# Robot arm with gripper for machine tending

**Who needs it**
- Machine builders who sell small machining cells. They want a six-axis industrial robot arm, complete with gripper, to bolt down and plug in.

**What it must do**
- Carry 6 kg, gripper included, centred up to 80 mm ahead of the tool flange and 50 mm off its axis.
- Reach 1,400 mm from the base axis to the wrist's centre.
- Turn 300° on its base and bend the bare wrist 110° each way.
- Move at 120°/s in the three main joints and 330°/s in the wrist.
- Return to a point within 0.1 mm.
- Carry another 10 kg of cell equipment on the arm.
- Grip round blanks of 12 to 14 mm, up to 0.4 kg, and keep them if air or power fails.

**Limits**
- 180 kg with gripper.
- Coolant splash, IP65, two shifts a day.
- Moving cables can be renewed on site without parting the links.
- The arm holds its pose when power fails.
- The main joints have mechanical end stops that work at full speed. Parts may need renewal afterwards.

**What it fits**
- Floor plate: four M16 on a 340 mm square.
- Tool flange: ISO 9409-1-40-4-M6.
- A separate cabinet with six 400 V servo drives and 24 V brake outputs.

**Volume and cost**
- 400 a year.
- Build cost under €11,000 and tooling under €60,000.
- The maker has milling, turning, grinding, gear cutting, sheet metal, welding, moulding and printing. Suppliers cover castings, forgings, extrusions, stampings, heat treatment, coating and electronics.

## Design

**What the load asks of six joints**

The worst pose is the arm stretched level. The 10 kg of equipment counts at its furthest, about 260 mm beyond the elbow. With estimated link masses, the shoulder (axis 2) must hold (20 × 0.295 + 17 × 0.59 + 10 × 0.85 + 8 × 0.94 + 2 × 1.25 + 6 × 1.43) × 9.81 = 422 N m. The elbow (axis 3) holds (10 × 0.26 + 8 × 0.35 + 2 × 0.66 + 6 × 0.84) × 9.81 = 115 N m. The payload's centre lies √(175² + 50²) = 182 mm from the wrist's centre. That gives 10.7 N m, or 11.5 N m with the wrist's own weight, on axes 4 and 5. Axis 6 sees 6 × 9.81 × 0.05 = 2.9 N m.

Reach is 150 mm of shoulder offset, a 590 mm upper arm, and √(647² + 130²) = 660 mm from elbow to wrist, so 1,400 mm.

**Cables through a turning base**

A motor on the base axis would be simplest, but it fills the centre. The cables would then wrap round the outside, about 1.2 m of loose length for 340° at a 200 mm radius. I put the motor 105 mm off the axis and use a hollow cycloidal reducer, with a fixed 50 mm tube up its middle.

A 26-tooth pinion drives a 114-tooth gear ahead of the 34 to 1 reducer, 149 to 1 in all. The order matters for accuracy. Gear play of 0.16 mm becomes 0.16 / 85.5 / 34 × 1,400 = 0.08 mm at full reach. After the reducer it would be 34 times that.

**One arm, on one side**

A forked upper arm would share the load between two sides. But the shoulder motor stands 210 mm out on the far side, and a second leg would have to pass outside it. A single arm bolts to the reducers' output faces, and their built-in bearings take the tilt.

The arm is a channel with 14 mm walls, open outward, so it is sand-cast without a core. One conduit runs inside it under a 2 mm guard. At the shoulder, twelve M8 screws on a 60 mm radius hold by friction: 12 × 24 kN × 0.12 × 0.06 m = 2.1 kN m, against a peak of 1,030 N m. Three M12 add to that. Stress in the channel's blends is estimated at under 60 MPa, still to be measured. Sand-cast A356-T6 bears only about that much in endless reversal, so the arm's fatigue has to be worked out from its real load swings before release.

**Iron below, aluminium above**

The base is grey iron and the turret ductile iron, where weight works against no motor. Upper arm, elbow and forearm are A356-T6. Iron is 2.6 times as dense and would eat into both the shoulder's reserve and the 180 kg limit.

Die casting would give thinner walls, but dies for links this long would break the tooling budget. Milling from solid wastes most of each block. Sand patterns suit 400 a year. They ask for 1 to 1.5° of draft on most faces and usually 3 mm of stock on machined ones. On axes 2 and 3 the seats for reducer and motor are finished in line, because the input gears there sit directly on the motor shafts.

**Three large drives**

Each rating is the lesser of what the reducer allows and what the motor gives through it at 70 to 80% efficiency.

- Axis 1: 1.5 kW motor, 490 N m rated and 1,225 peak. It carries no gravity load.
- Axis 2: the same motor, 141 to 1: 4.8 × 141 × 0.75 = 508 N m, in round figures the reducer's 510, for the 422 needed.
- Axis 3: 0.75 kW, 121 to 1, 215 N m for 115.

Every motor has a spring brake, to hold the pose without power.

**A slim wrist with its motors close by**

Motors behind the elbow would need concentric shafts through half a metre of forearm. Two 0.1 kW motors of 0.62 kg lie across the forearm instead and cost axis 3 only 6 N m. Belts run under a cover on each side.

- Axis 4: 0.4 kW, belt and hollow 50 to 1 strain wave reducer, 25 N m for 11.5. A 70 × 100 × 13 mm crossed roller bearing carries the forearm.
- Axis 5: 80 to 1, 17 N m for 11.5. The wrist hangs in a fork between the reducer's crossed rollers and a thin ball bearing.
- Axis 6: belt, bevel pair and 50 to 1 cup, 7 N m for 2.9.

The wrist body is milled from 7075. Shafts, hubs and flange are turned from 42CrMo4 and ground where bearings and seals run. Motors, reducers, bearings, belts and bevel gears are bought, because 400 a year does not pay for making them.

**Stopping a runaway**

Stretched out, the arm has about 50 kg m² about axis 1. At 140°/s that is ½ × 50 × 2.44² = 149 J, and an estimated 190 J with rotor and gears. A rubber pad cannot store it, so the pad takes only slow overruns.

A soft S355 pin of 22 mm hangs from the turret and bends against the pad's steel core. It yields at 22³ / 6 × 355 / 40 = 15.8 kN, so 190 J takes about 12 mm. Pin, pad and screws are then renewed and the reducer inspected. Axis 2 has a pad forward and a bought buffer behind; axis 3 has one pad struck from both sides. At 160°/s the stretched arm brings ½ × 37 × 2.79² = 144 J to axis 2, about as much as on axis 1 and again too much for rubber. Before release both its stops need a steel part made to bend, sized for that blow with the rotor and the arm's fall added, and axis 3's pad has to be worked out against its own blow.

**A grip that outlives the air supply**

A bought parallel gripper presses with 35 N a finger. The fingers have a vee 10 mm wide and, with its rounded root, 3 mm deep, which takes bars of 10 to 16 mm. Even without friction its flanks, sloped 4 in 5, carry 2 × 35 × 4 / 5 = 56 N across the bar, against 4 N of blank. Along the bar only friction holds. A bistable valve, a non-return valve and check valves on the gripper keep the pressure in.

**Wires that twist, conduits that slide**

On axis 1 the harness twists over 420 mm: 170 / 0.42 = 405° a metre, of the 430 it bears. On axis 4 it is 455 of 550. Two 47.5 mm conduits run from turret to elbow. They are clamped only at their ends and slide through 57 mm guides and a hoop, so both joints share the slack. One carries the wires of motors 3 to 6, the other fieldbus and air.

Hoods, brackets and supports are laser-cut and bent sheet, which needs no tooling of its own. Stop pads are vulcanised on steel blocks.

**Building it and opening it again**

Reducer 1 goes into the turret, which is lowered on the base and bolted from below. Shoulder drive, upper arm, the elbow with its drives and the forearm with the wrist follow, then the hood, the harness, the remaining covers and the gripper. The harness's plugs pass the tube, the conduits and the forearm's hollow joint, so it is renewed whole with the links in place. Grease plugs are reached from outside.

**Against the brief**

- Payload of 6 kg at the stated offsets: met for the static load, which is within every axis's rating. Full acceleration with it is to be tested.
- Reach: met, 1,400 mm.
- Travel: met, 340° on the base and ±130° at the bare wrist. With the gripper's hoses fitted, the controller keeps the wrist within narrower limits, which are set on the first arm so that no hose pulls tight.
- Main joint speed: met. 120°/s takes at most 120 × 149 / 6 = 2,980 rpm, which is the motors' rated speed (1,500 W / 4.8 N m = 312 rad/s).
- Wrist speed: to be tested. The gearing gives 375°/s at the slowest, but at 5,000 rpm, well above the motors' rated speed.
- Return within 0.1 mm: to be tested.
- 10 kg of equipment: to be tested. The joints hold it, but it rides on a sheet hood, whose four M6 bolts also carry the valve terminal.
- Gripping: 12 to 14 mm met, and 0.4 kg met across the bar. Grip along the bar, and holding without air or power: to be tested.
- Mass: not shown yet. The estimate of 163.5 kg is 9% under the limit, but the parts that the model lacks come on top, so they have to be added and the first arm weighed.
- IP65: not met in the base, to be tested elsewhere. The hood drains below round a sealed motor, and the base has a weep groove. That groove lets dust and coolant in to bare 400 V terminals, so before release the back of the connector plate needs a sealed cover, for which room has to be worked out.
- Two shifts a day: not shown. The lives of reducers, bearings and belts, and the upper arm's fatigue, have to be reckoned for the cell's cycle.
- Cable renewal: to be tested. The way is open from end to end, but a whole harness with its plugs has yet to be drawn through. Cable life is to be tested too, as axis 1 leaves only 6% in hand on twist.
- Pose without power: to be tested. Every motor has a brake, and axis 2's must hold 422 / 141 = 3.0 N m.
- End stops at full speed: not met on axis 2, where a runaway arm could break past the rubber, and to be tested on axes 1 and 3. Axes 2 and 3 have no part made to bend, and that is the weakest point of the design.
- Floor plate, flange and cabinet: met, 18 mm holes on 340 mm, the ISO pattern, and 400 V motors with 24 V brakes.
- Cost and tooling: not costed. Sand castings, the coreless arm, bent sheet and bought drives serve them, but both sums have yet to be drawn up from suppliers' prices and the maker's own hours.

The forearm has thick corners at the cover seam that feed poorly in the mould. The foundry therefore sets chills against them, and the first castings are cut open there. The model still lacks the steel parts made to bend at axis 2's stops and the sealed cover behind the connector plate.

design.py (build123d, millimetres) builds the pieces and their assembly, and ends with product, the parts list, where each made piece names the folder of its shop programs. Its other words: bodies: what moves as one, the first standing still; joins: how the copies of a body hold; joints: a tree, each at 0 in the pose drawn; stops: copies that meet at the end of a range; couples: gears, screws, belts and cables; order: each copy with the way it comes from, and how far; show: about six seconds of the product at work; stands: false if it is held, hung or bolted down; mounted: what a wall, door or bench holds; carries: the load of its use; yearly: how many are made in a year; spec: the ratings, loads, sizes and flows of such a product; drives: what moves each axis; tools: tool points with their payload; harnesses: wires and cables with their ends, holds and runs, cut to length; tolerances: datums, sizes and fits that matter, by piece. Part 1 of 6:

FILE: design.py
"""Six-axis industrial arm, 6 kg at 1400 mm, with a valve terminal and a pneumatic gripper."""

import functools
import math
from dataclasses import dataclass, replace

from build123d import *


def polar(r, angle, about=(0, 0)):
    return about[0] + r * math.cos(math.radians(angle)), about[1] + r * math.sin(math.radians(angle))


def ring(d, count, first=0, about=(0, 0)):
    return [polar(d / 2, first + 360 * k / count, about) for k in range(count)]


def corners(wide, high, about=(0, 0)):
    return [(about[0] + a * wide / 2, about[1] + b * high / 2) for a, b in ((1, 1), (-1, 1), (-1, -1), (1, -1))]


PITCH = {3: 0.5, 4: 0.7, 5: 0.8, 6: 1, 8: 1.25, 10: 1.5, 12: 1.75}
CLEARANCE = {3: 3.4, 4: 4.5, 5: 5.5, 6: 6.6, 8: 9, 10: 11, 12: 13.5}
HEADS = {  # across, high, key
    "ISO4762": {3: (5.5, 3, 2.5), 4: (7, 4, 3), 5: (8.5, 5, 4), 6: (10, 6, 5), 8: (13, 8, 6), 10: (16, 10, 8), 12: (18, 12, 10)},
    "ISO7380": {3: (5.7, 1.65, 2), 4: (7.6, 2.2, 2.5), 5: (9.5, 2.75, 3), 6: (10.5, 3.3, 4)},
}
LOCK_NUTS = {5: (8, 4.7, 6.2), 6: (10, 5.2, 7)}  # ISO 7040: across flats, the hexagon's height, the whole height
WASHERS = {6: (12, 1.6), 8: (16, 1.6), 10: (20, 2), 12: (24, 2.5)}  # captive on the hubs' screws, 300 HV: across and thick
SERRATED_FLANGE = (11.8, 1)  # of the M5 screws in coated sheet; it cuts through the coat and carries the earth
CLINCH, CLINCH_SHANK = (5, 8.7, 2), (6.4, 0.9)  # thread, body across and high; shank across and long
CENTRE = [(0, 0)]


@dataclass
class Screws:
    """Like screws in one pattern; grip is the thickness that they clamp. Cap screws are class 12.9, zinc flake; all without a lock nut go in with thread locker."""

    d: int
    length: float
    grip: float
    spots: list
    kind: str = "ISO4762"

    @property
    def hole(self):
        return CLEARANCE[self.d]

    @property
    def sink(self):
        return math.ceil(HEADS[self.kind][self.d][0] + 1)

    @property
    def depth(self):
        return math.ceil(self.length - self.grip + 3 * PITCH[self.d] + 0.5)


@dataclass
class Motor:
    """A bought AC servo with brake and encoder; its flange's face is z = 0 and its shaft points up."""

    name: str
    frame: float
    length: float
    flange: float
    pilot: float
    pilot_high: float
    shaft: float
    shaft_long: float
    screws: Screws
    grams: float

    @property
    def brake_at(self):
        return -round(0.58 * self.length)

    @property
    def encoder_at(self):
        return -round(0.8 * self.length)


@dataclass
class Cycloid:
    """A bought cycloidal reducer with its main bearings; the case's seat is z = 0 and the carrier's face looks up."""

    name: str
    flange: float
    flange_high: float
    pilot: float
    pilot_deep: float
    carrier: float
    face: float
    sleeve: float
    face_ring: float
    screws: Screws
    output: list
    grams: float
    dowel: tuple = None


@dataclass
class Stop:
    """A rubber pad on a block of bright flat bar, which stands in a slot; sizes along the blow, across it, and up."""

    pad: tuple
    block: tuple
    screws: Screws

    @property
    def slot(self):
        return self.block[0] + 0.1, self.block[1] + 10

    @property
    def heads(self):
        return top(self.screws.grip - STOP_SUNK)


SHOULDER = (150, 450)  # axis 2: forward of axis 1, above the floor
UPPER_ARM = 590
ELBOW_RISE = 130
FOREARM = 647
FLANGE = 95
A1, A2, A3, A5 = 10, -48, -117, 21

DRAFT = 1.5  # of sand castings
SLOPE = math.tan(math.radians(DRAFT))
STOCK = 3  # on cast faces that are machined
LEAD_IN = 0.5
SEAL_LEAD_IN = 1
PLAY = 0.03  # off a pilot
CLOSE, SHAFT_PLAY = 0.02, 0.01  # off the pilots of motors and cycloidal reducers (h7, in seats of H7), and off a motor's shaft (h6): an input gear stands 0.025 off its axis
PRESS = 0.06  # on a plastic bush
MILLED_PLAY = 0.08  # in large seats that centre no input gear
TIGHT = 0.006  # on the journal of a pressed ball bearing (k5); its seat is H6
SLIDE = 0.005  # off the journal of a bearing that is pushed on and clamped (h5)
FLOAT = 0.5  # behind an outer ring that finds its own place
NIP = 0.15  # by which the crossed rollers' outer rings stand proud of their seats; they are sold up to 0.12 narrow
SPIGOT = 2  # a disc enters their inner ring so far and lies solid on the journal's end; its face is ground to nip the measured ring by 0.01
DOWEL_PRESS = 0.02
ZERO_PIN, WRIST_ZERO_PIN, ZERO_DEEP = 6, 3, 10  # an axis is zeroed where a gauge pin enters reamed holes in both its links: at 0, and axis 3 at -90
PILOT_DEEP = 3  # of the recesses that centre the cycloidal reducers' carriers
PLUG = (10, 1, 8, 14, 3)  # DIN 908 M10x1: thread, pitch, length, collar across and high
PLUG_RING = (10.2, 14, 1)  # DIN 7603 A
PLUG_SEAT, PLUG_DEEP, GREASE_WAY = 17, 12, 6
GASKET_SHEET, GASKET = 1, 0.85  # as cut, and as its screws squeeze it
KEY = (6, 6, 25, 3.5, 2.8)  # DIN 6885: wide, high, long, depth in the shaft and in the hub
BELT_KEY = (5, 5, 25, 2.7, 2.3)
SMALL_KEY = (2, 2, 8, 1.2, 1)
KEY_BACK = 2  # from a motor shaft's end
SHAFT_SCREW = Screws(8, 20, 5, CENTRE)  # draws a gear onto a motor's shaft
CORD, CORD_GROOVE, CORD_AT = 2, (1.6, 2.7), 5  # O-rings: cord, groove deep and wide, distance from the seat

LARGE = Motor("AC servo motor 400 V 1.5 kW 3.4 A, 4.8 N m, frame 100, oil-tight shaft, with 24 V brake and absolute encoder", 100, 210, 12, 95, 8, 19, 55, Screws(8, 25, 12, ring(115, 4, 45)), 6600)
MEDIUM = Motor("AC servo motor 400 V 0.75 kW 1.9 A, 2.4 N m, frame 90, oil-tight shaft, with 24 V brake and absolute encoder", 90, 195, 10, 80, 8, 19, 45, Screws(6, 20, 10, ring(100, 4, 45)), 4300)
SMALL = Motor("AC servo motor 400 V 0.4 kW 1.4 A, 1.27 N m, frame 60, with 24 V brake and absolute encoder", 60, 130, 8, 50, 2, 14, 30, Screws(4, 12, 8, ring(70, 4, 45)), 1700)
TINY = Motor("AC servo motor 400 V 0.1 kW 0.6 A, 0.32 N m, frame 40, with 24 V brake and absolute encoder", 40, 93, 5, 30, 2.5, 8, 24, Screws(3, 8, 5, ring(46, 4, 45)), 620)
SOCKET_OUT, HEADER, HEADER_PITCH = 6, (25, 13), 13  # a motor's sockets stand this far off its frame; those in the closed forearm are flat headers, power and brake side by side
REDUCER_1 = Cycloid("cycloidal reducer, hollow, size 50, 34 to 1, 490 N m, bore 54", 222, 18, 182, 26, 160, 44, 76, 105, Screws(8, 35, 18, ring(207, 8)), [Screws(10, 35, 18, ring(130, 9, 20))], 14600)
LOBES_2, LOBES_3 = (-10, 110, 230), (30, 150, 270)  # the screw pockets in the upper arm's hubs
FAN_2, FAN_3 = (-24, -8, 8, 24), (-27, -9, 9, 27)  # the small screws in a pocket
LOBE_END_2, LOBE_END_3 = 28, 42  # degrees from a pocket's middle
LOBE_RADII_2, LOBE_RADII_3 = (41, 60), (31, 46)  # of the large screw and of the small ones
DOWEL_2, DOWEL_3 = polar(55, 50), polar(42, 90)  # clock the upper arm on its reducers
REDUCER_2 = Cycloid("cycloidal reducer, size 42, 141 to 1, 510 N m, with input gear for a 19 shaft", 190, 18, 160, 27, 140, 40, 36, 42, Screws(8, 35, 18, ring(175, 16, 11.25)),
                    [Screws(12, 70, 49, [polar(LOBE_RADII_2[0], a) for a in LOBES_2]), Screws(8, 65, 49, [polar(LOBE_RADII_2[1], a + b) for a in LOBES_2 for b in FAN_2])], 9300, DOWEL_2)
REDUCER_3 = Cycloid("cycloidal reducer, size 25, 121 to 1, 245 N m, with input gear for a 19 shaft", 145, 16, 122, 25, 105, 40, 32, 42, Screws(6, 30, 16, ring(134, 16, 11.25)),
                    [Screws(10, 45, 29, [polar(LOBE_RADII_3[0], a) for a in LOBES_3]), Screws(6, 40, 29, [polar(LOBE_RADII_3[1], a + b) for a in LOBES_3 for b in FAN_3])], 4700, DOWEL_3)
SEAT_Y = -30  # where the cases of reducers 2 and 3 sit
ARM_SEAT_Y = SEAT_Y - REDUCER_2.face

# Stops: pads of 85 Shore A, vulcanised round a steel block that stands in a slot of the casting. They are struck on their ends, where the rubber is 16 thick, and 12 on the base.
# Axis 1 at full speed and reach (190 J with its rotor and gears) is more than a pad stores, so its dog is a pin that is made to bend: at 15 to 21 kN,
# through 13 mm at most, where the block bears 35 kN. Dog, pad and their screws are renewed after such a blow.
PAD, PAD_CORNER, STOP_SUNK = (48, 36, 25), 4.5, 8
BASE_PAD, BASE_PAD_NOSE = (44, 38, 12), 14
ARM_STOP = Stop(PAD, (16, 32, 25), Screws(8, 40, 25, [(0, -8), (0, 8)]))
BASE_STOP = Stop(BASE_PAD, (20, 30, 18), Screws(6, 25, 12, [(0, -7), (0, 7)]))
BUFFER, BUFFER_STUD, BUFFER_SEAT = (50, 30), Screws(10, 28, 0, CENTRE), 66  # behind axis 2, with room to bulge

# Base
FOOT, FOOT_HIGH, FOOT_CORNER = 410, 20, 35
ANCHORS, ANCHOR_HOLE, ANCHOR_SEAT, ANCHOR_SEAT_Z = corners(340, 340), 18, 36, 18
BASE_DOWELS, BASE_DOWEL = [(135, 183), (135, -183)], 10
DRUM_R, DRUM_TOP, DRUM_WALL = 194, 250, 7
DECK_Z, DECK_THICK, DECK_BOSS_R, DECK_UNDER_Z = 208, 10, 92, 192
DECK_RIBS, DECK_RIB = 6, (9, 28)
WEEP, WEEP_Z, WEEP_DEEP, WEEP_FALL, WEEP_ANGLES = 10, DECK_Z + 1.5, 25, 10, (60, 120, 240, 300)  # holes that fall through the rim drain the deck, 7 below reducer 1's seal
FOOT_WEEP = (12, 3)  # a groove under the foot lets out what drips down the cable tube
BOX_BACK, BOX_WIDE, BOX_HIGH = -250, 262, 184
WINDOW, WINDOW_Z = (216, 110), 102
STOP_1_R, STOP_1_Z = 216, 231
STOP_RIB, STOP_RIB_WALL = [(150, 70, 12), (176, 70, 12), (246, 34, 30)], 9  # half its plan at the floor; it is hollow
ZERO_1, ZERO_BOSS = polar(176, 135), 22
PLATE, PLATE_THICK = (250, 144), 4
PLATE_SCREWS = Screws(5, 12, PLATE_THICK + GASKET, [*corners(234, 128), *corners(78, 128)])
TUBE_D, TUBE_BORE, TUBE_FLANGE, TUBE_LONG = 50, 44, (72, 5), 156
TUBE_RING = 49.5  # its O-ring's bore
TUBE_GROMMET = (TUBE_BORE, TUBE_D, 10, 32)  # for a bore of, collar across, long in the bore, its lip's opening, which the harness fills by 35%
TUBE_SCREWS = Screws(4, 12, TUBE_FLANGE[1], ring(61, 3))  # the drain's groove passes between two of them
EARTH_STUD, LOCK_WASHER = Screws(5, 10, 0.6, [(-32, 35)]), (5.3, 10, 0.6)
DRAIN_R, DRAIN_GROOVE, DRAIN_FITTING = 46, 3, (13, 18)  # reducer 1's old grease leaves under its carrier, by a hose to the connector plate
SUPPORT_THICK, SUPPORT_WIDE, SUPPORT_PATH = 4, 26, [(56, 2), (31, 2), (12.5, 55), (12.5, 102)]
SUPPORT_TIE, TIE_NECK = 90, 10  # the tie goes round a neck of the leg
SUPPORT_R = 48
MAST_RISE = 90  # the turret's support is so much taller, which keeps 420 of the harness on axis 1
MAST_PATH = [*SUPPORT_PATH[:-1], (SUPPORT_PATH[-1][0], SUPPORT_PATH[-1][1] + MAST_RISE)]
SUPPORT_SCREWS = Screws(5, 12, SUPPORT_THICK, [(SUPPORT_R, -6), (SUPPORT_R, 6)])
LOOP_ANGLE = 280  # the base's support stands off the axis, so that the harness hangs in a loop

# On the connector plate, seen from behind
POWER_AT, POWER_CUT, POWER_SCREWS = (-74, 0), (35, 66), Screws(4, 10, 5, corners(32, 83))  # heavy-duty housing, size 10 B
SIGNAL_AT, BUS_AT, AIR_AT, DRAIN_AT = [(-30, y) for y in (37, 9, -14, -39)]
BUTTON_AT, SELECTOR_AT = [(92, y) for y in (-22, 22)]
SIGNAL_THREAD, BUS_THREAD, AIR_THREAD, BUTTON_THREAD = (20, 1.5, 24), (16, 1.5, 19), (14, 1, 17), (16, 1, 19)  # across, pitch, the nut's flats
BOARD, BOARD_AT, BOARD_THICK, STANDOFF = (82, 102), (33, 0), 1.6, 12
BRAKE_AMPS = (0.6, 0.6, 0.42, 0.36, 0.3, 0.3)
BOARD_SCREWS = Screws(3, 6, BOARD_THICK, corners(72, 92))
STANDOFF_SCREWS = Screws(3, 8, PLATE_THICK, BOARD_SCREWS.spots)
BATTERY_BOX, BATTERY_SCREWS, BATTERY_WAY = (56, 62, 32), Screws(4, 8, 3, [(0, -38), (0, 38)]), 9
EARTH_BAR, EARTH_BAR_AT, EARTH_WAYS = (9, 98, 9), (-101, 0), [(0, 9 * k) for k in range(-4, 5)]
EARTH_BAR_SCREWS = Screws(4, 12, EARTH_BAR[2], [(0, -44), (0, 44)])

# Turret
TURRET_Z, DISC_R, DISC_TOP, DISC_DRAFT = 254, 197, 267, 0.018
HUB_R, HUB_TOP, CHAMBER_TOP, CHAMBER_BORED = 117, 340, 320, 58
CROWN_SEAT = 124
MODULE, PINION_TEETH, GEAR_TEETH, BACKLASH = 1.5, 26, 114, 0.08
MOTOR_1_ANGLE, MOTOR_1_Z = 67.5, 345
MOTOR_1_AT = polar(MODULE * (PINION_TEETH + GEAR_TEETH) / 2, MOTOR_1_ANGLE)
MOTOR_1_PAD, PINION_ROOM, PINION_ROOM_Z = 108, 48, 274
SLEEVE_OUT = 8  # reducer 1's input sleeve stands above its case
GEAR_WIDE, GEAR_WEB, GEAR_BORE, GEAR_DISH = 20, (2, 10), 55, 140
GEAR_SCREWS = Screws(5, 16, GEAR_WEB[1] - GEAR_WEB[0], ring(65, 6))
PINION_WIDE, PINION_LONG, PINION_HUB, SHAFT_SHOULDER = 19, 46, 33, 10
PINION_WASHER = (8.4, 23, 4)
TUBE_SEAL = (TUBE_D, 65, 8)
BARREL_R, BARREL_NEAR, BARREL_FAR, BARREL_ROOM_Y = 105, -45, 38, 16
PEDESTAL, PEDESTAL_FOOT = (64, 190), 260
LUG_FOOT, LUG_TIP, LUG_TOP, LUG_BACK = 76, 30, 140, 8
EYE_AT, EYE_BOSS, EYE_Z, EYE_THREAD, EYE_DEEP = (92, 0), 28, 556, 12, 26  # for a DIN 580 eye bolt
ZERO_2_R, LUG_NOTCH, LUG_SEAT = 122, (8, 4), (16, 2.5)
LUG_THREAD = Screws(5, 6, 0, [(SHOULDER[0], -20)])  # in the notch, for the gauge's holder
STOP_2_R = 127
FORWARD_STOP, FORWARD_STOP_Y = (SHOULDER[0], SHOULDER[1] - STOP_2_R), BARREL_NEAR - 1
BACK_STOP, BACK_STOP_Z = (-18, -100), 328
DOG_D, DOG_AT, DOG_Z = 22, (-STOP_1_R, 0), (STOP_1_Z + 2, 318)
DOG_SOCKET, DOG_ROOM, DOG_ROOT_Z = 22.2, 38, 278  # below its socket the dog hangs free, with room to bend
DOG_SCREW = Screws(8, 20, 6, CENTRE)  # it only holds the dog up
DOG_SEAT_Z = DOG_Z[1] + DOG_SCREW.grip
DOG_EAR, DOG_EAR_WIDE = [(-247, TURRET_Z - 5), (-158, TURRET_Z - 5), (-158, 274), (-197, DOG_SEAT_Z + 2), (-247, DOG_SEAT_Z + 2)], 56  # on the disc's rim
DISC_SEAT_Z, REAR_SUPPORT_AT = 266, (-138, -48)
SHELF, SHELF_R, SHELF_ANGLE, SHELF_THICK = (180, 90), 226, 230, 6  # carries the outer conduit's clamp
SHELF_AT = polar(SHELF_R, SHELF_ANGLE)
SHELF_SCREWS = Screws(8, 16, SHELF_THICK, corners(26, 56, (-63, 0)))
OUTER_FOOT, OUTER_FOOT_TURN = (50, 0), -60  # on the shelf
INNER_FOOT, INNER_FOOT_TURN = (-50, 164), 58  # on an ear of the disc's far side
FOOT_EAR, FOOT_EAR_Y, SIDE_SUPPORT_AT = (-62, 24), 220, (5, 160)
FOOT_EAR_SEAT = [(-97, 134), (-60, 109), (-13, 180), (40, 180), (40, 235), (-36, 235)]

# Conduits: each is clamped on the turret and in the elbow's bracket. Between them it slides in a guide on the arm's guard and through the hoop,
# so that axes 2 and 3 share the slack of its loop. The inner one winds half round the turret; the outer one hangs beside it, clear of the base.
# A clamp on the guard would bow the outer one further back below the elbow, and overflex it at the end of axis 3
CONDUIT, GUIDE_BORE, GUIDE_MOUTH = 47.5, 57, 3
CLAMP, CLAMP_HOLES = (86, 30, 32), [(-33, 0), (33, 0)]  # half a DIN 3015 clamp, group 6
CLAMP_SINK = 9  # the screws' heads lie below its back
CLAMP_SCREWS = Screws(6, 60, 2 * CLAMP[2] - CLAMP_SINK, CLAMP_HOLES)
INNER_FOOT_SCREWS = replace(CLAMP_SCREWS, length=65)
STACK_SCREWS, STACK_WASHER, STACK_NUT = Screws(6, 150, 4 * CLAMP[2], CLAMP_HOLES), (6.4, 17, 3), (10, 5.2)

# Rubber-lined P-clips: the bundle's diameter, from its middle to the screw, how far the rubber goes round
ELBOW_CLIP, FOREARM_CLIP = (12, 13.5, 289), (8, 12.5, 281)
CLIP_BAND, CLIP_LINER, CLIP_BEND, CLIP_LEGS, CLIP_HOLE = (12, 0.8), (14.4, 1.5), 1.5, 1.8, 5.3  # band and liner: wide and thick

# Upper arm: x forward, z from axis 2 to axis 3
HUB_2_R, HUB_3_R = 81, 63
ARM_FRONT = [(59, 62), (47, 110), (33, 210), (27, 320), (31, 430), (42, 510)]
ARM_BACK = [(-96, 535), (-113, 430), (-114, 300), (-103, 140)]
ARM_TANGENTS = (25, -18, 150, 191)  # where front and back leave the hubs
ARM_INNER_Y, ARM_PARTING_Y, ARM_FLOOR_Y, ARM_RIB_Y, ARM_OUTER_Y = -72, -78, -88, -118, -191
HUB_2_Y, HUB_3_Y, HUB_PROUD = -135, -112, 1.5
ARM_WALL, ARM_EDGE = 14, 4
ARM_FRONT_BLEND, ARM_BACK_BLEND = 25, 12  # in the channel, where the walls run into the hubs
ARM_RISE, ARM_FALL = (33, 82), (496, 514)  # where the walls grow out of the hubs
ARM_RIBS, ARM_RIB = [(-105, 110), (30, 215), (-110, 320), (28, 420), (-100, 505)], 10
GUARD_THICK, GUARD_ENDS, GUARD_NOTCH = 2, (100, 495), (8, 140)
GUARD_SCREWS = Screws(5, 12, GUARD_THICK, [(11, 472), (-85, 472), (-89, 310), (-81, 165)], "ISO7380")
GUARD_BOSS = 18
GUIDE_AT, GUIDE_POCKET = (-50, 245), 10.3  # the two guides stand back to back; their hexagon pockets take a screw's head or hold its nut
GUIDE_SCREWS = Screws(6, 120, 2 * CLAMP_SCREWS.grip + GUARD_THICK, [(-35, 0), (35, 0)])
ARM_PLUG_R, ARM_PLUG_ANGLE, ARM_PLUG_SINK = 44, -70, (24, 4)
ARM_PLUG = polar(ARM_PLUG_R, ARM_PLUG_ANGLE)
HUB_3_PLUG, HUB_3_PLUG_Y = polar(14, 210, (0, UPPER_ARM)), HUB_3_Y + 4
ARM_LUG, ARM_LUG_Y, ARM_LUG_STRIKES = (44, (102, 139)), -49, 155.5  # on the inner face; it lies flat on the forward pad at that angle of axis 2
ZERO_3 = polar(88, -140)
ARM_TOOLING = [(-30, 105), (-60, 215), (-10, 320), (-65, 420), (-12, 480)]  # in the channel's floor, for the fixture
STOP_3_R, STOP_3_ANGLE = 94, -76
STOP_3_BOSS, STOP_3_BOSS_HIGH = ((3, 60), (476, 545)), 16  # in the channel, behind the stop's screws
HOOP_ROD, HOOP_LEG, HOOP_KNEE, HOOP_FLARE, HOOP_BEND, HOOP_CROWN = 10, 12, 25, 15, 63, 15
HOOP_FEET = [(45, 33), (-57, 29)]
HOOP_FOOT, HOOP_FOOT_THICK, HOOP_FOOT_SPAN = 20, 6, 18
HOOP_FOOT_TURNS = (125, -50)
HOOP_SCREWS = Screws(6, 16, HOOP_FOOT_THICK, [polar(HOOP_FOOT_SPAN, a, p) for a, p in zip(HOOP_FOOT_TURNS, HOOP_FEET)])

# Elbow: x along the forearm, z from axis 3 to axis 4
AXIS_4 = (0, ELBOW_RISE)
ELBOW_R, ELBOW_NEAR, ELBOW_FAR, MOTOR_3_Y, MOTOR_3_PAD, ELBOW_ROOM_Y = 85, -42, 34, 62, 96, 20
NECK = [(-62, 40), (80, 20), (80, 110), (20, 110), (20, 96), (-50, 96)]
NOSE_R, COLLAR_R, COLLAR_X = 54, 58, (95, 118)
COLLAR_SLOT, COLLAR_SLOT_X, COLLAR_SLOT_Y = 7, 102, -53
CASE_X, CASE_NEAR, CASE_FAR, CASE_Z, CASE_STEP_Z = (16, 50), -63, 100, (90, 203), 155  # the belt's case
GAUGE_BOSS, GAUGE_BOSS_X, GAUGE_BOSS_Y, GAUGE_AT = (50, 38), 46, -70, (-62, 134)
GAUGE_THREAD = 8  # of the seat for the zero pin's holder, which a cap closes
GAUGE_CAP, GAUGE_CAP_HEXAGON, GAUGE_CAP_THREAD, GAUGE_CAP_RELIEF = (16, 36), (12, 12), 10, (6.2, 2)
TOOLING_HOLE, TOOLING_HOLES = 5, REDUCER_3.screws.spots[::4]  # four of the tapped holes run through, for the fixture
GAUGE_NOTCH, GAUGE_NOTCH_AT, GAUGE_NOTCH_Y = (13, 40), (68, 123), -56
LUG_3, LUG_3_Y, LUG_3_STRIKES = [(66, 23), (105, 23), (93, 51), (58, 46)], -66, (-170.5, 0.5)  # its outline beside the pad, which it meets flat at those angles of axis 3
REDUCER_4_X = 72
R4_FLANGE, R4_BODY, R4_DEPTH, R4_FACE, R4_OUTPUT, R4_SHAFT, R4_BORE, R4_INPUT, R4_TAIL = (95, 8), 74, 25.5, 19, 62, 26, 21, 34, 31.5
R4_SCREWS = Screws(3, 16, R4_FLANGE[1], ring(84, 12))
R4_ROOM, R4_OUTPUT_TAPPED, R4_INPUT_TAPPED = 96, 6, 4.5
HUB_BEARING, HUB_SEAL, HUB_SPACER = (70, 100, 13), (80, 95, 8), (30, 80, 3)  # these crossed rollers are axis 4's only output bearing
HUB_BEARING_X = REDUCER_4_X + R4_FACE + HUB_SPACER[2]
HUB_BEARING_END = HUB_BEARING_X + HUB_BEARING[2]
NOSE_X, BEARING_RING_LIP = HUB_BEARING_END - 2, 91  # the collar's front is a ring that clamps them
BEARING_RING_SCREWS, BEARING_RING_SINK = Screws(3, 16, 9.5, ring(107, 8, 22.5)), 6
HUB_X, HUB_FLANGE_X, HUB_PILOT, HUB_BORE, HUB_WEB = HUB_BEARING_X + SPIGOT, (119, 129), 68, 56, 7.5
HUB_SCREWS = Screws(4, 18, HUB_SPACER[2] + SPIGOT + HUB_WEB, ring(46, 8))
LINER_D, LINER_BORE, LINER_LONG, LINER_COLLAR = 19.5, 17, 89, (34, 2, 4.5)  # the collar: across, from, to
LINER_NECK, LINER_MOUTH, LINER_BARB, LINER_END, SNAP_PLAY = 28, 25.5, 28.8, 11, 0.1
LINER_GROMMET = (LINER_MOUTH, 29, 5, 11)
BELT_4_SPAN, BELT_4_ANGLE, BELT_ROOM, BELT_ROOM_X = 60, 36, 58, 44
MOTOR_4_AT = polar(BELT_4_SPAN, BELT_4_ANGLE, AXIS_4)
PLATE_4_THICK, PLATE_4 = 5, [(15, 158), (15, 134), (30, 114), (97, 114), (97, 199), (-2, 199), (-2, 180)]
PLATE_4_SCREWS = Screws(5, 16, PLATE_4_THICK, [(8, 189), (88, 189), (88, 140), (55, 124)])
BELT_GUARD = [(-35, 99, 4), (36, 99, 1), (22, 118.5, 1), (-11.5, 118.5, 11.5), (-11.5, 141.5, 11.5), (13, 141.5, 1), (13, 157, 1), (1, 172, 1), (-35, 172, 4)]
BELT_GUARD_SCREWS = Screws(4, 10, GUARD_THICK, [(-28, 105), (-28, 165)])
TENSION = 3  # length of the slots that tighten a belt
PULLEY_4_LONG, PULLEY_4_WEB, PULLEY_4_SINK = 21, 6.5, 35
PULLEY_4_SCREWS = Screws(3, 10, PULLEY_4_WEB, ring(27.5, 6))

# Hood and conduit bracket. The hood drains below; motor and plugs under it are sealed
SHEET = 2.5
HOOD_X, HOOD_Z, HOOD_WINDOW, HOOD_WINDOW_R = (-205, 42), (100, 205), (-52, 153), 10
EDGING, EDGING_WALL, EDGING_END = 6, 1.5, 8  # the strip on the window's edge: its grip, its wall, the x of its front end
HOOD_STUD = replace(EARTH_STUD, spots=[(-25, 114)])  # inside the far wall, opposite the window
HOOD_TOP = HOOD_Z[1] + SHEET
HOOD_PATH = [(y, z) for y, zs in ((CASE_NEAR - SHEET / 2, (HOOD_Z[0], HOOD_Z[1] + SHEET / 2)), (CASE_FAR + SHEET / 2, (HOOD_Z[1] + SHEET / 2, HOOD_Z[0]))) for z in zs]
HOOD_NEAR_SCREWS = Screws(6, 16, 2 * SHEET, [(24, 166), (24, 188)], "ISO7380")
HOOD_FAR_SCREWS = Screws(6, 12, SHEET, [(32, 110), (32, 160), (32, 176)], "ISO7380")
HOOD_HOLE = 7  # ISO 273 coarse, as two bends lie between the patterns
LIP = 24  # of the hood's back and floor
LID_PATH = [(CASE_NEAR + SHEET / 2, LIP), (CASE_NEAR + SHEET / 2, SHEET / 2), (CASE_FAR - SHEET / 2, SHEET / 2), (CASE_FAR - SHEET / 2, LIP)]
BACK_HIGH, FLOOR_X = 102, (-180, -104)
BACK_SCREWS = Screws(5, 8, SHEET, [(HOOD_X[0] + 16, 118), (HOOD_X[0] + 16, 186)], "ISO7380")
FLOOR_SCREWS = Screws(5, 8, SHEET, [(-168, HOOD_Z[0] + 16), (-116, HOOD_Z[0] + 16)], "ISO7380")
BACK_LIP_SCREWS = replace(BACK_SCREWS, spots=[(-z, x - HOOD_X[0]) for x, z in BACK_SCREWS.spots])
FLOOR_LIP_SCREWS = replace(FLOOR_SCREWS, spots=[(x, z - HOOD_Z[0]) for x, z in FLOOR_SCREWS.spots])
HOOD_SUPPORT_AT = (-ELBOW_RISE, -3)
HOOD_SUPPORT_SCREWS = Screws(5, 16, SHEET + SUPPORT_THICK, SUPPORT_SCREWS.spots, "ISO7380")
STACK_X, STACK_Z, STACK_Y, STACK_TILT = -13, 145, -257, 7  # the conduits' clamps stand high in the bracket, which gives them room to bend
BRACKET_Z, BRACKET_NOTCH = (68, 158), [(0, 0), (-250, 0), (-250, 110, 6), (-150, 110, 6), (-132, 124, 6), (0, 124)]
BRACKET_PATH = [(-100, CASE_NEAR - 1.5 * SHEET), (-60, CASE_NEAR - 1.5 * SHEET), (-60, STACK_Y - SHEET / 2), (35, STACK_Y - SHEET / 2), (35, -198)]
BRACKET_LIP = (-232, 102)  # above and inside this corner its front is cut away
CLIP_SPACER = (5.3, 10, 20)  # sets the harness in the middle of the hood's window
ELBOW_CLIP_SCREW = Screws(5, 30, CLIP_SPACER[2] + CLIP_LEGS, [(-82, 148)], "ISO7380")
BRACKET_BACK = BRACKET_PATH[1][0] - SHEET / 2
USER_Z, USER_BUS_AT, USER_AIR_AT = -58, (8, -21), (-23, -21)  # from the clamps: the tooling is plugged in from below
SOCKET_ANGLE_WIDE, SOCKET_ANGLE_PATH = 80, [(-1.5 * SHEET, 13), (-1.5 * SHEET, USER_Z + SHEET / 2), (-34, USER_Z + SHEET / 2)]
AIR_ELBOW = (22, 16)  # from the sheet to its outlet, and along this
BRACKET_SCREWS = Screws(5, 8, SHEET, [(-76, 130), (-76, 149), (-91, 140)], "ISO7380")
STAY_X = BRACKET_PATH[-1][0] + SHEET
BOX_X, BOX_Y = -59, -294  # the stay's foot goes on round the tooling's sockets
STAY_PATH = [(STAY_X, -100), (STAY_X, BOX_Y), (BOX_X, BOX_Y), (BOX_X, STACK_Y - 1.5 * SHEET)]
STAY = [(-109, 160), (-181, 160), (-181, 146), (-217, 104), (-255, 104), (-255, 158), (-305, 158), (-305, 75), (-255, 75), (-248, 68), (-145, 68), (-145, 100), (-109, 142)]
STAY_ANGLE_PATH = [(12, CASE_NEAR - 1.5 * SHEET), (STAY_X + SHEET, CASE_NEAR - 1.5 * SHEET), (STAY_X + SHEET, -181)]
STAY_ANGLE = [(-60, 155), (-60, 202), (-190, 202), (-190, 142), (-109, 142), (-96, 155)]
STAY_HEAD_SCREWS = Screws(5, 8, SHEET, [(-118, 151), (-172, 151)], "ISO7380")
STAY_FOOT_SCREWS = replace(STAY_HEAD_SCREWS, spots=[(-208, 90), (-245, 90)])
CAP, CAP_EYE, CAP_BEAD, CAP_BEADS = (16, 20), (5.3, 10, 1), (3, 4), 16  # the fieldbus socket's cap, its eyelet, and its chain's balls: across, pitch and number
CAP_SCREW = Screws(5, 8, CAP_EYE[2], [(-283, 134)], "ISO7380")
TIE_PLATE, TIE_PLATE_NECK = (36, 16, 3), 23  # on the hood's back; its neck stands out past the near corner
TIE_PLATE_SCREW = Screws(5, 10, TIE_PLATE[2], [(-48, 186)], "ISO7380")

# Valve terminal, on the hood
NODE_X, NODE_Y, NODE_HIGH, NODE_CAP, NODE_SOCKET_Z = (-100, 62), (-55, 12), 94, 34, 62
NODE_SOCKETS = [(-84 + 25 * k, NODE_SOCKET_Z) for k in range(6)]
NODE_TIES, NODE_TIE_Z = (-80, 40), 12
NODE_GLAND, GLAND_LONG = (-24, 58), 16
MANIFOLD_X, MANIFOLD_Y, MANIFOLD_HIGH, VALVE_TOP = (-100, 87), (12, 76), 42, 108
VALVE_PORTS, SUPPLY_PORT, FITTING = [(34, 58), (54, 58)], (44, 22), (11, 12)
VALVE_FOOT = 4
VALVE_SCREWS = Screws(6, 16, VALVE_FOOT, [(-110, -50), (-110, 66), (-60, 86), (2, 86)])

# Forearm: x along axis 4, from axis 3
SIDE = [(0, 47), (58, 45.5, 5), (71, 20, 5), (71, 0)]  # a quarter of its section: across, high, radius
HEEL_X, SEAM_X, FORK_X = 195, 312, 562
ROOT_X, ROOT_TAPER = HUB_FLANGE_X[1], [(139, 60), (141, 54), (160, 52), (200, 40)]
ROOT_SCREWS = Screws(6, 20, 10, [polar(53, a + b) for a in (90, 270) for b in (-16, 0, 16)])  # their washers lie side by side; the driver passes along the forearm's back
ROOT_DOWEL = (45, 0)
SCALLOP, SCALLOP_Z = (46, 46), 43.5
ROOT_PAD, ROOT_PAD_Y = (24, 28), -64
ZERO_4_Y, ZERO_4_Z, ZERO_4_END = GAUGE_AT[0] + ZERO_PIN / 2 + 0.5, GAUGE_AT[1] - ELBOW_RISE, 150  # the pin's slot in the near pad
JOINT_Y, FORK_Y, FORE_WALL = 50, 34, 8
BAY_Z, BAY_END = 38, 555
WINDOWS, WINDOW_HIGH = [(332, 470), (484, BAY_END + 1)], 45
COVER_WALL, COVER_GAP, COVER_SEAT_Y, COVER_NOTCH, COVER_RIM = 4, 0.5, 56, 9, 38
COVER_SCREWS = Screws(4, 14, COVER_SEAT_Y - JOINT_Y, [*[(x, z) for x in (322, 438, 574) for z in (41, -41)], (FOREARM + 41.5, 0)])
BELT_5_SPAN, BELT_6_SPAN, PULLEY_Y = 114, 204, 45
WRIST_PLATE, WRIST_PLATE_THICK, WRIST_PLATE_Y = (46, 66), 3, 41
WRIST_PLATE_SCREWS = Screws(4, 10, WRIST_PLATE_THICK, corners(28, 55))
BRIDGE_X, BRIDGE_THICK, BRIDGE_WIDE, BRIDGE_DEEP = 345, 2, 68, 44
BRIDGE_PATH = [(-8, 1), (16, 1), (16, 1 - BRIDGE_DEEP), (-8, 1 - BRIDGE_DEEP)]
BRIDGE_SCREWS = Screws(4, 10, BRIDGE_THICK, [(0, -28), (0, 28)])
BRIDGE_TONGUE = (-20.5, 4)
FOREARM_CLIP_SCREW = Screws(5, 8, CLIP_LEGS, [(1, -FOREARM_CLIP[1])], "ISO7380")
CHEEK_BORE, CHEEK_SINK, CHEEK_SEAT_Y = 58, 73, 41
R5_FLANGE, R5_DEPTH, R5_OUTPUT, R5_FACE_Y = (72, 5), 14, 48, -23
CHEEK_SCREWS = Screws(3, 12, R5_FLANGE[1], ring(65, 8, 22.5))
R5_SCREWS = Screws(4, 12, 5, ring(28, 6, 30))

# Wrist: x along axis 6, from the wrist's centre
WRIST_R, WRIST_Y, WRIST_STEP_X, WRIST_FACE_X, WRIST_NOSE = 36, 32, 38, 52, 62
WRIST_ROOM, WRIST_SINK, WRIST_SINK_Y, WRIST_WAY, WRIST_PLUG_X = 38, 60, 26.5, 29, 12
WRIST_PLUG_WAY, ZERO_5, ZERO_6 = 26, (29, 29), (22, 0)
TRUNNION_RING, TRUNNION_CORD, TRUNNION_GROOVE = 37.5, 1.5, (1.15, 2)
BALL_BEARING, SUPPORT_BEARING, ROLLER_BEARING = (8, 19, 6), (30, 42, 7), (25, 41, 8)
BEARING_SHOULDER, SHAFT_COLLAR = 16, 11
SLEEVE, END_PLAY, SHAFT_SEAL = (8, 10, 8), 0.05, (10, 16, 4)  # between the inner rings; the shoulder between the outer ones is that much shorter
MITRE_TEETH, MITRE_FACE, MITRE_BACK, MITRE_HUB, MITRE_KEY_AT, MITRE_PLAY = 16, 5, 21.5, 16, 15, 0.04
MITRE_SHIM, MITRE_WASHER, MITRE_SCREW = (8, 11, 0.5), (3.2, 12, 1), Screws(3, 8, 2, CENTRE, "ISO7380")  # the shim is picked for 0.08 of backlash
BEARINGS_START = MITRE_BACK + MITRE_SHIM[2]
BEARINGS_END = BEARINGS_START + 2 * BALL_BEARING[2] + SLEEVE[2]
SHAFT_START, FLAT_DEEP = 9, 0.5
TRUNNION_FLANGE, TRUNNION_SHOULDER, SUPPORT_Y = 55, 33.5, 37
TRUNNION_SCREWS = Screws(3, 12, WRIST_Y - WRIST_SINK_Y, ring(47, 4, 45))
CAP_LIP = 38.5
R6_D, R6_WIDE, R6_X, R6_PITCH_D, R6_CUP, R6_BOSS, R6_BOSS_THICK, R6_BORE, R6_HUB = 50, 6, 54, 35.6, 18.5, 23, 3, 11, (14.6, 4)
CARTRIDGE_X = R6_X - R6_WIDE - R6_HUB[1]
SPLINE_SCREWS = Screws(3, 16, R6_WIDE + R6_HUB[1], ring(44, 6))
CUP_ROOM, SPLINE_HEADS_X, ROLLER_X, NOSE_END_X, RING_END_X = 38, 58, 75, 79, 88
CUP_SCREWS, CUP_DOWEL, CUP_DOWELS = Screws(3, 12, 5.5 + SPIGOT, ring(17, 6)), (3, 12), ring(17, 2, 90)  # the dowels alone shear at 70 N m
NOSE_SCREWS = Screws(3, 40, 33, ring(56, 6, 30))
WAVE_SCREW, WAVE_WASHER = Screws(3, 6, 1, CENTRE), (3.2, 9, 0.8)
FLANGE_SEAL = (30, 37, 4)
FLANGE_D, FLANGE_THICK, FLANGE_RECESS, DOWEL, DOWEL_AT = 50, 6.5, (25, 4), (6, 12), [(0, 20)]  # ISO 9409-1-40-4-M6
TOOL_SCREWS = Screws(6, 25, 19, ring(40, 4, 45))

# Gripper
ADAPTER_THICK, ADAPTER_WIDE, ADAPTER_HEAD, ADAPTER_DROP, ADAPTER_LEG = 27, 56, (27, -29), 66, 15
ADAPTER_SPIGOT = FLANGE_RECESS[0] - 0.06  # with play enough for the dowel to go in beside it
GRIPPER_X, CARRIER_THICK, CARRIER_END = 163, 6, 205
CARRIER_SCREWS = Screws(5, 16, CARRIER_THICK, [(114.5, -21.5), (114.5, 21.5)])
FOOT_SCREWS = replace(CARRIER_SCREWS, spots=[(y, x - FLANGE) for x, y in CARRIER_SCREWS.spots])
GRIPPER, GRIPPER_SCREWS = (86, 40, 54), Screws(6, 16, CARRIER_THICK, [(-34, 0), (34, 0)])
JAW_X, JAW_WIDE, JAW_LOW, JAW_RODS, JAW_ROD, STROKE = (49, 64, 72), 32, -82, [(8, -13), (-8, -37)], 6, 20
PISTON, PISTON_X, JAW_PINION = (14, 8), -16, (9.8, 6)
FINGER_ARM, FINGER_ARM_SCREWS = (37, 28, 21), Screws(5, 25, 15, [(-7, 0), (7, 0)])
FINGER, FINGER_WIDE = [(28, 0), (12, 0), (12, -13, 3.5), (2, -13), (2, -35), (6, -40, 3.5), (2, -45), (2, -56), (28, -56)], 28
FINGER_SCREWS = Screws(5, 25, 15, [(20, -7), (20, 7)])
PART_STOP, PART_STOP_SCREWS = (22, 36, 38), Screws(4, 35, 28, [(0, -10), (0, 10)])
JUNCTION, JUNCTION_SCREWS = (52, 30, 15), Screws(4, 20, 15, [(-14, -8), (13, -8)])
JUNCTION_IN, JUNCTION_OUT = (-21, -2), [(-20, 8), (-8, 8)]
SWITCH, SWITCH_AT = (28, 4, 4), (-6, -28)
GRIPPER_PORTS = [(0, -14), (16, -14)]
TIE_MOUNT, TIE_MOUNT_AT, TIE_MOUNT_TURN = (12, 4), (-36, -49), 45
TIE_MOUNT_PATH = [(-28, 38), (-28, 48), (0, 48), (0, 2), (20, 2)]
TIE_MOUNT_SCREW = Screws(4, 10, TIE_MOUNT[1], [(15, 0)], "ISO7380")


# Faces of a piece, by the way that they look, and the features that are cut into them
UP = (Align.CENTER, Align.CENTER, Align.MIN)
DOWN = (Align.CENTER, Align.CENTER, Align.MAX)


def top(z):
    return Plane.XY.offset(z)


def under(z):
    return Plane((0, 0, z), (1, 0, 0), (0, 0, -1))


def near(y):
    return Plane.XZ.offset(-y)


def far(y):
    return Plane((0, y, 0), (1, 0, 0), (0, 1, 0))


def front(x):
    return Plane.YZ.offset(x)


def rear(x):
    return Plane((x, 0, 0), (0, 1, 0), (-1, 0, 0))


def on(face, spots=CENTRE, about=(0, 0), turn=0):
    """Places on a face; a spot has the piece's two other coordinates."""
    k = max(range(3), key=lambda i: abs(tuple(face.z_dir)[i]))
    points = [polar(math.hypot(*p), math.degrees(math.atan2(p[1], p[0])) + turn, about) for p in spots]
    return [Plane((*p[:k], tuple(face.origin)[k], *p[k:]), face.x_dir, face.z_dir).location for p in points]


def at(face, spot=(0, 0)):
    return on(face, [spot])[0]


def bore(places, d, depth, lead=0, above=0):
    """Holes from the places down, with a lead-in; above clears cast stock over them."""
    with Locations(*places if isinstance(places, list) else [places]):
        with Locations((0, 0, above)):
            Cylinder(d / 2, depth + above, align=DOWN, mode=Mode.SUBTRACT)
        if lead:
            Cone(d / 2 - lead, d / 2 + lead, 2 * lead, align=DOWN, mode=Mode.SUBTRACT)


def boss(places, d, high):
    with Locations(*places if isinstance(places, list) else [places]):
        Cylinder(d / 2, high, align=UP)


def tap(face, screws, about=(0, 0), turn=0, depth=None):
    bore(on(face, screws.spots, about, turn), screws.d, depth or screws.depth)


def drill(face, screws, about=(0, 0), turn=0, depth=None, sunk=0):
    """Clearance holes from the face under the heads, which may lie sunk in the piece."""
    places = on(face, screws.spots, about, turn)
    bore(places, screws.hole, depth or screws.grip)
    if sunk:
        bore(places, screws.sink, 0, above=sunk)


def stop_slot(place, stop=ARM_STOP):
    """The slot in which a stop's block stands, with its screws' holes."""
    extrude(place * outline(rounded(corners(*stop.slot), 4.5)), amount=-STOP_SUNK, mode=Mode.SUBTRACT)
    bore(stop_taps(place, stop), stop.screws.d, stop.screws.depth)


def stop_taps(place, stop):
    return [place * spot for spot in on(top(-STOP_SUNK), stop.screws.spots)]


def clinch_holes(face, screws):
    bore(on(face, screws.spots), CLINCH_SHANK[0], SHEET)


def outline(points, plane=Plane.XY):
    """A face through the corners (u, v) or (u, v, radius)."""
    edges, ends = [], []
    for before, corner, after in zip(points[-1:] + points[:-1], points, points[1:] + points[:1]):
        p = Vector(*corner[:2])
        if len(corner) == 2 or not corner[2]:
            ends.append((p, p))
            continue
        a, b = (Vector(*before[:2]) - p).normalized(), (Vector(*after[:2]) - p).normalized()
        half = math.acos(a.dot(b)) / 2
        ends.append((p + a * corner[2] / math.tan(half), p + b * corner[2] / math.tan(half)))
        edges.append(Edge.make_three_point_arc(ends[-1][0], p + (a + b).normalized() * corner[2] * (1 / math.sin(half) - 1), ends[-1][1]))
    edges += [Edge.make_line(a[1], b[0]) for a, b in zip(ends, ends[1:] + ends[:1]) if (a[1] - b[0]).length > 1e-6]
    face = Face(Wire(edges))
    return plane * (face if face.normal_at().Z > 0 else -face)


def rounded(points, radius):
    return [(*p, radius) for p in points]


def span(us, vs, radius=0):
    return rounded([(us[0], vs[0]), (us[1], vs[0]), (us[1], vs[1]), (us[0], vs[1])], radius)

def steps(outside, inside=(), edge=LEAD_IN):
    """Half the section of a turned piece from its steps (diameter, from, to), with every outer corner chamfered."""
    inside = inside or [(0, outside[0][1], outside[-1][2])]
    points = [(d / 2, z) for d, *zs in outside for z in zs] + [(d / 2, z) for d, *zs in inside for z in zs][::-1]
    broken = []
    for before, corner, after in zip(points[-1:] + points[:-1], points, points[1:] + points[:1]):
        a, b = Vector(before) - Vector(corner), Vector(after) - Vector(corner)
        size = min(edge, 0.4 * a.length, 0.4 * b.length)
        sharp = corner[0] == 0 or a.cross(b).Z >= 0 or size < 0.1
        broken += [corner] if sharp else [tuple(Vector(corner) + v.normalized() * size)[:2] for v in (a, b)]
    return outline(broken, Plane.XZ)


def strip(path, thick, plane):
    """The section of bent sheet along its middle line; inner radii are one thickness."""
    sides = []
    ways = [(Vector(b) - Vector(a)).normalized() for a, b in zip(path, path[1:])]
    for side in (1, -1):
        points = []
        for p, a, b in zip(path, ways[:1] + ways, ways + ways[-1:]):
            out = Vector(-a.Y - b.Y, a.X + b.X) / (1 + a.dot(b)) * side * thick / 2
            bend = a.cross(b).Z * side
            points.append((p[0] + out.X, p[1] + out.Y, 0 if abs(bend) < 1e-6 else thick if bend > 0 else 2 * thick))
        sides += points[::side]
    return outline(sides, plane)


def drafted(face, ahead, behind=0, edge=0, draft=DRAFT):
    """A cast lump that narrows both ways from the face, with rounded ends."""
    with BuildPart(mode=Mode.PRIVATE) as lump:
        for side, high in ((face, ahead), (-face, behind)):
            if high:
                extrude(side, amount=high, taper=draft)
                if edge:
                    fillet(lump.faces().sort_by(Axis((0, 0, 0), side.normal_at()))[-1].edges(), edge)
    return lump.part


def spun(points, place=Location()):
    """A body of revolution from (radius, height[, corner radius]), about the z of place."""
    return place * Solid.revolve(outline(points, Plane.XZ), 360, Axis.Z)


def core_print(r, start, end):
    """The corners of a round core from start to its blunt end."""
    return [(r, start), (r, end), (0, end + math.copysign(r / 10, end - start))]


def involute(teeth, radius, play):
    """Half the angle that a tooth takes at a radius."""
    pitch, pressure = MODULE * teeth / 2, math.radians(20)
    there = math.acos(min(1, pitch * math.cos(pressure) / radius))
    return math.degrees(math.pi / 2 / teeth - play / 2 / pitch + math.tan(pressure) - pressure - math.tan(there) + there)


def spur(teeth, z):
    """The outline of an involute gear, with a tooth along x."""
    pitch = MODULE * teeth / 2
    root, tip = pitch - 1.25 * MODULE, pitch + MODULE
    low = max(root, pitch * math.cos(math.radians(20)))
    edges = []
    for k in range(teeth):
        middle = 360 * k / teeth
        flanks = [[polar(r, middle + side * involute(teeth, r, BACKLASH)) for r in (low, (low + tip) / 2, tip)] for side in (-1, 1)]
        foot = involute(teeth, low, BACKLASH)
        edges += [Edge.make_three_point_arc(*flank) for flank in flanks] + [Edge.make_line(flanks[0][2], flanks[1][2])]
        gap = [flanks[1][0], polar(root, middle + foot), polar(root, middle + 360 / teeth - foot), polar(low, middle + 360 / teeth - foot)]
        edges += [Edge.make_line(a, b) for a, b in zip(gap, gap[1:]) if math.dist(a, b) > 1e-6]
    return top(z) * Face(Wire(edges))


def keyway(key, shaft, z, long):
    """In a hub, toward +x."""
    with Locations((0, 0, z)):
        Box(shaft / 2 + key[4], key[0], long, align=(Align.MIN, Align.CENTER, Align.MIN), mode=Mode.SUBTRACT)


def key_seat(key, shaft, z):
    """In a shaft, toward +x, with its middle at z."""
    extrude(outline(rounded(corners(key[0], key[2], (0, z)), key[0] / 2), front(shaft / 2 - key[3])), amount=key[1], mode=Mode.SUBTRACT)


def flat(shaft, start, end):
    extrude(outline(span((-shaft, shaft), (start, end)), front(shaft / 2 - FLAT_DEEP)), amount=shaft, mode=Mode.SUBTRACT)


def hexagon(across, plane):
    return outline(ring(across / math.cos(math.radians(30)), 6), plane)


def octagon(across, plane):
    return outline(rounded(ring(across / math.cos(math.radians(22.5)), 8, 22.5), across / 20), plane)


def inside_corners(part, edges):
    normals = {edge: [] for edge in edges}
    for face in part.faces():
        for edge in normals.keys() & face.edges():
            normals[edge].append(face.normal_at(edge @ 0.5))
    return [edge for edge, (a, *b) in normals.items() if b and a.dot(b[0]) < 0.99 and part.solid().is_inside(edge @ 0.5 + (a - b[0]).normalized() * 0.1)]


def blend(form, lump, radius):
    """Adds a lump to a casting, with a fillet where the two meet."""
    add(lump)
    fillet(inside_corners(form.part, [edge for edge in form.edges() if lump.shell().distance_to(edge @ 0.5) < 0.01]), radius)


# The castings: each has its outer form, its cores, and the piece as machined
CARRIER_1_Z = TURRET_Z - REDUCER_1.face
DECK_BOSS_Z = CARRIER_1_Z + PILOT_DEEP
STOP_1 = at(top(STOP_1_Z), (STOP_1_R, 0)) * Rot(0, 0, 90)
DRAIN = at(under(DECK_UNDER_Z), (-DRAIN_R, 0))


def drum_r(z):
    return DRUM_R + (DRUM_TOP - z) * SLOPE


WEEPS = [Rot(0, 0, angle) * at(front(drum_r(WEEP_Z)), (0, WEEP_Z)) * Rot(WEEP_FALL, 0, 0) for angle in WEEP_ANGLES]


def stop_rib(inset=0):
    plan = outline([(x, -y, r) for x, y, r in STOP_RIB] + STOP_RIB[::-1], top(-STOCK))
    return Face(plan.outer_wire().offset_2d(-inset)) if inset else plan


def base_form():
    rim = DRUM_R - DRUM_WALL
    with BuildPart() as form:
        add(spun([(0, 0), (drum_r(FOOT_HIGH) + 4, 0), (drum_r(FOOT_HIGH) + 4, FOOT_HIGH - 1), (drum_r(FOOT_HIGH), FOOT_HIGH + 3, 6), (DRUM_R, DRUM_TOP, 3), (rim, DRUM_TOP, 3), (rim - 2, DECK_Z, 5),
                  (DECK_BOSS_R + 4, DECK_Z, 4), (DECK_BOSS_R, DECK_BOSS_Z, 2), (0, DECK_BOSS_Z)]))
        foot = drafted(outline(rounded(corners(FOOT, FOOT), FOOT_CORNER), top(-STOCK)), FOOT_HIGH + STOCK)
        blend(form, foot, 5)
        blend(form, drafted(outline(span((BOX_BACK - 6, -120), (-BOX_WIDE / 2 - 4, BOX_WIDE / 2 + 4), 12), top(-STOCK)), BOX_HIGH + STOCK, edge=5, draft=1), 5)  # connector box
        add(drafted(stop_rib(), STOP_1_Z + 2 * STOCK))
        add(spun([(0, DECK_Z - 2), (ZERO_BOSS / 2 + 3, DECK_Z - 2), (ZERO_BOSS / 2 + 1.5, DRUM_TOP - 4, 2), (0, DRUM_TOP - 4)], Pos(ZERO_1)))
    return form.part


def base_core():
    roof, low = DECK_Z - DECK_THICK, DECK_UNDER_Z - STOCK
    with BuildPart() as core:
        add(spun([(0, -40), (drum_r(0) - DRUM_WALL - 3, -40), (drum_r(0) - DRUM_WALL, -STOCK), (drum_r(roof) - DRUM_WALL, roof, 6), (DECK_BOSS_R, roof, 5), (DECK_BOSS_R - 8, low, 4), (0, low)]))
        add(drafted(stop_rib(STOP_RIB_WALL), roof, 37))
        for k in range(DECK_RIBS):
            add(Rot(0, 0, 30 + 360 * k / DECK_RIBS) * drafted(outline(span((DECK_BOSS_R - 8, DRUM_R + 5), (-DECK_RIB[0] / 2, DECK_RIB[0] / 2), 4), under(roof + 1)), DECK_RIB[1], edge=2), mode=Mode.SUBTRACT)
        add(drafted(outline(span((BOX_BACK + 14, -100), (8 - BOX_WIDE / 2, BOX_WIDE / 2 - 8), 12), top(10)), BOX_HIGH - 20, edge=5, draft=1))
        window = rounded([(-WINDOW[0] / 2 - 1, WINDOW_Z - WINDOW[1] / 2), (WINDOW[0] / 2 + 1, WINDOW_Z - WINDOW[1] / 2), (WINDOW[0] / 2 - 1, WINDOW_Z + WINDOW[1] / 2), (1 - WINDOW[0] / 2, WINDOW_Z + WINDOW[1] / 2)], 6)
        extrude(outline(window, front(BOX_BACK - 10)), amount=40)
    return core.part
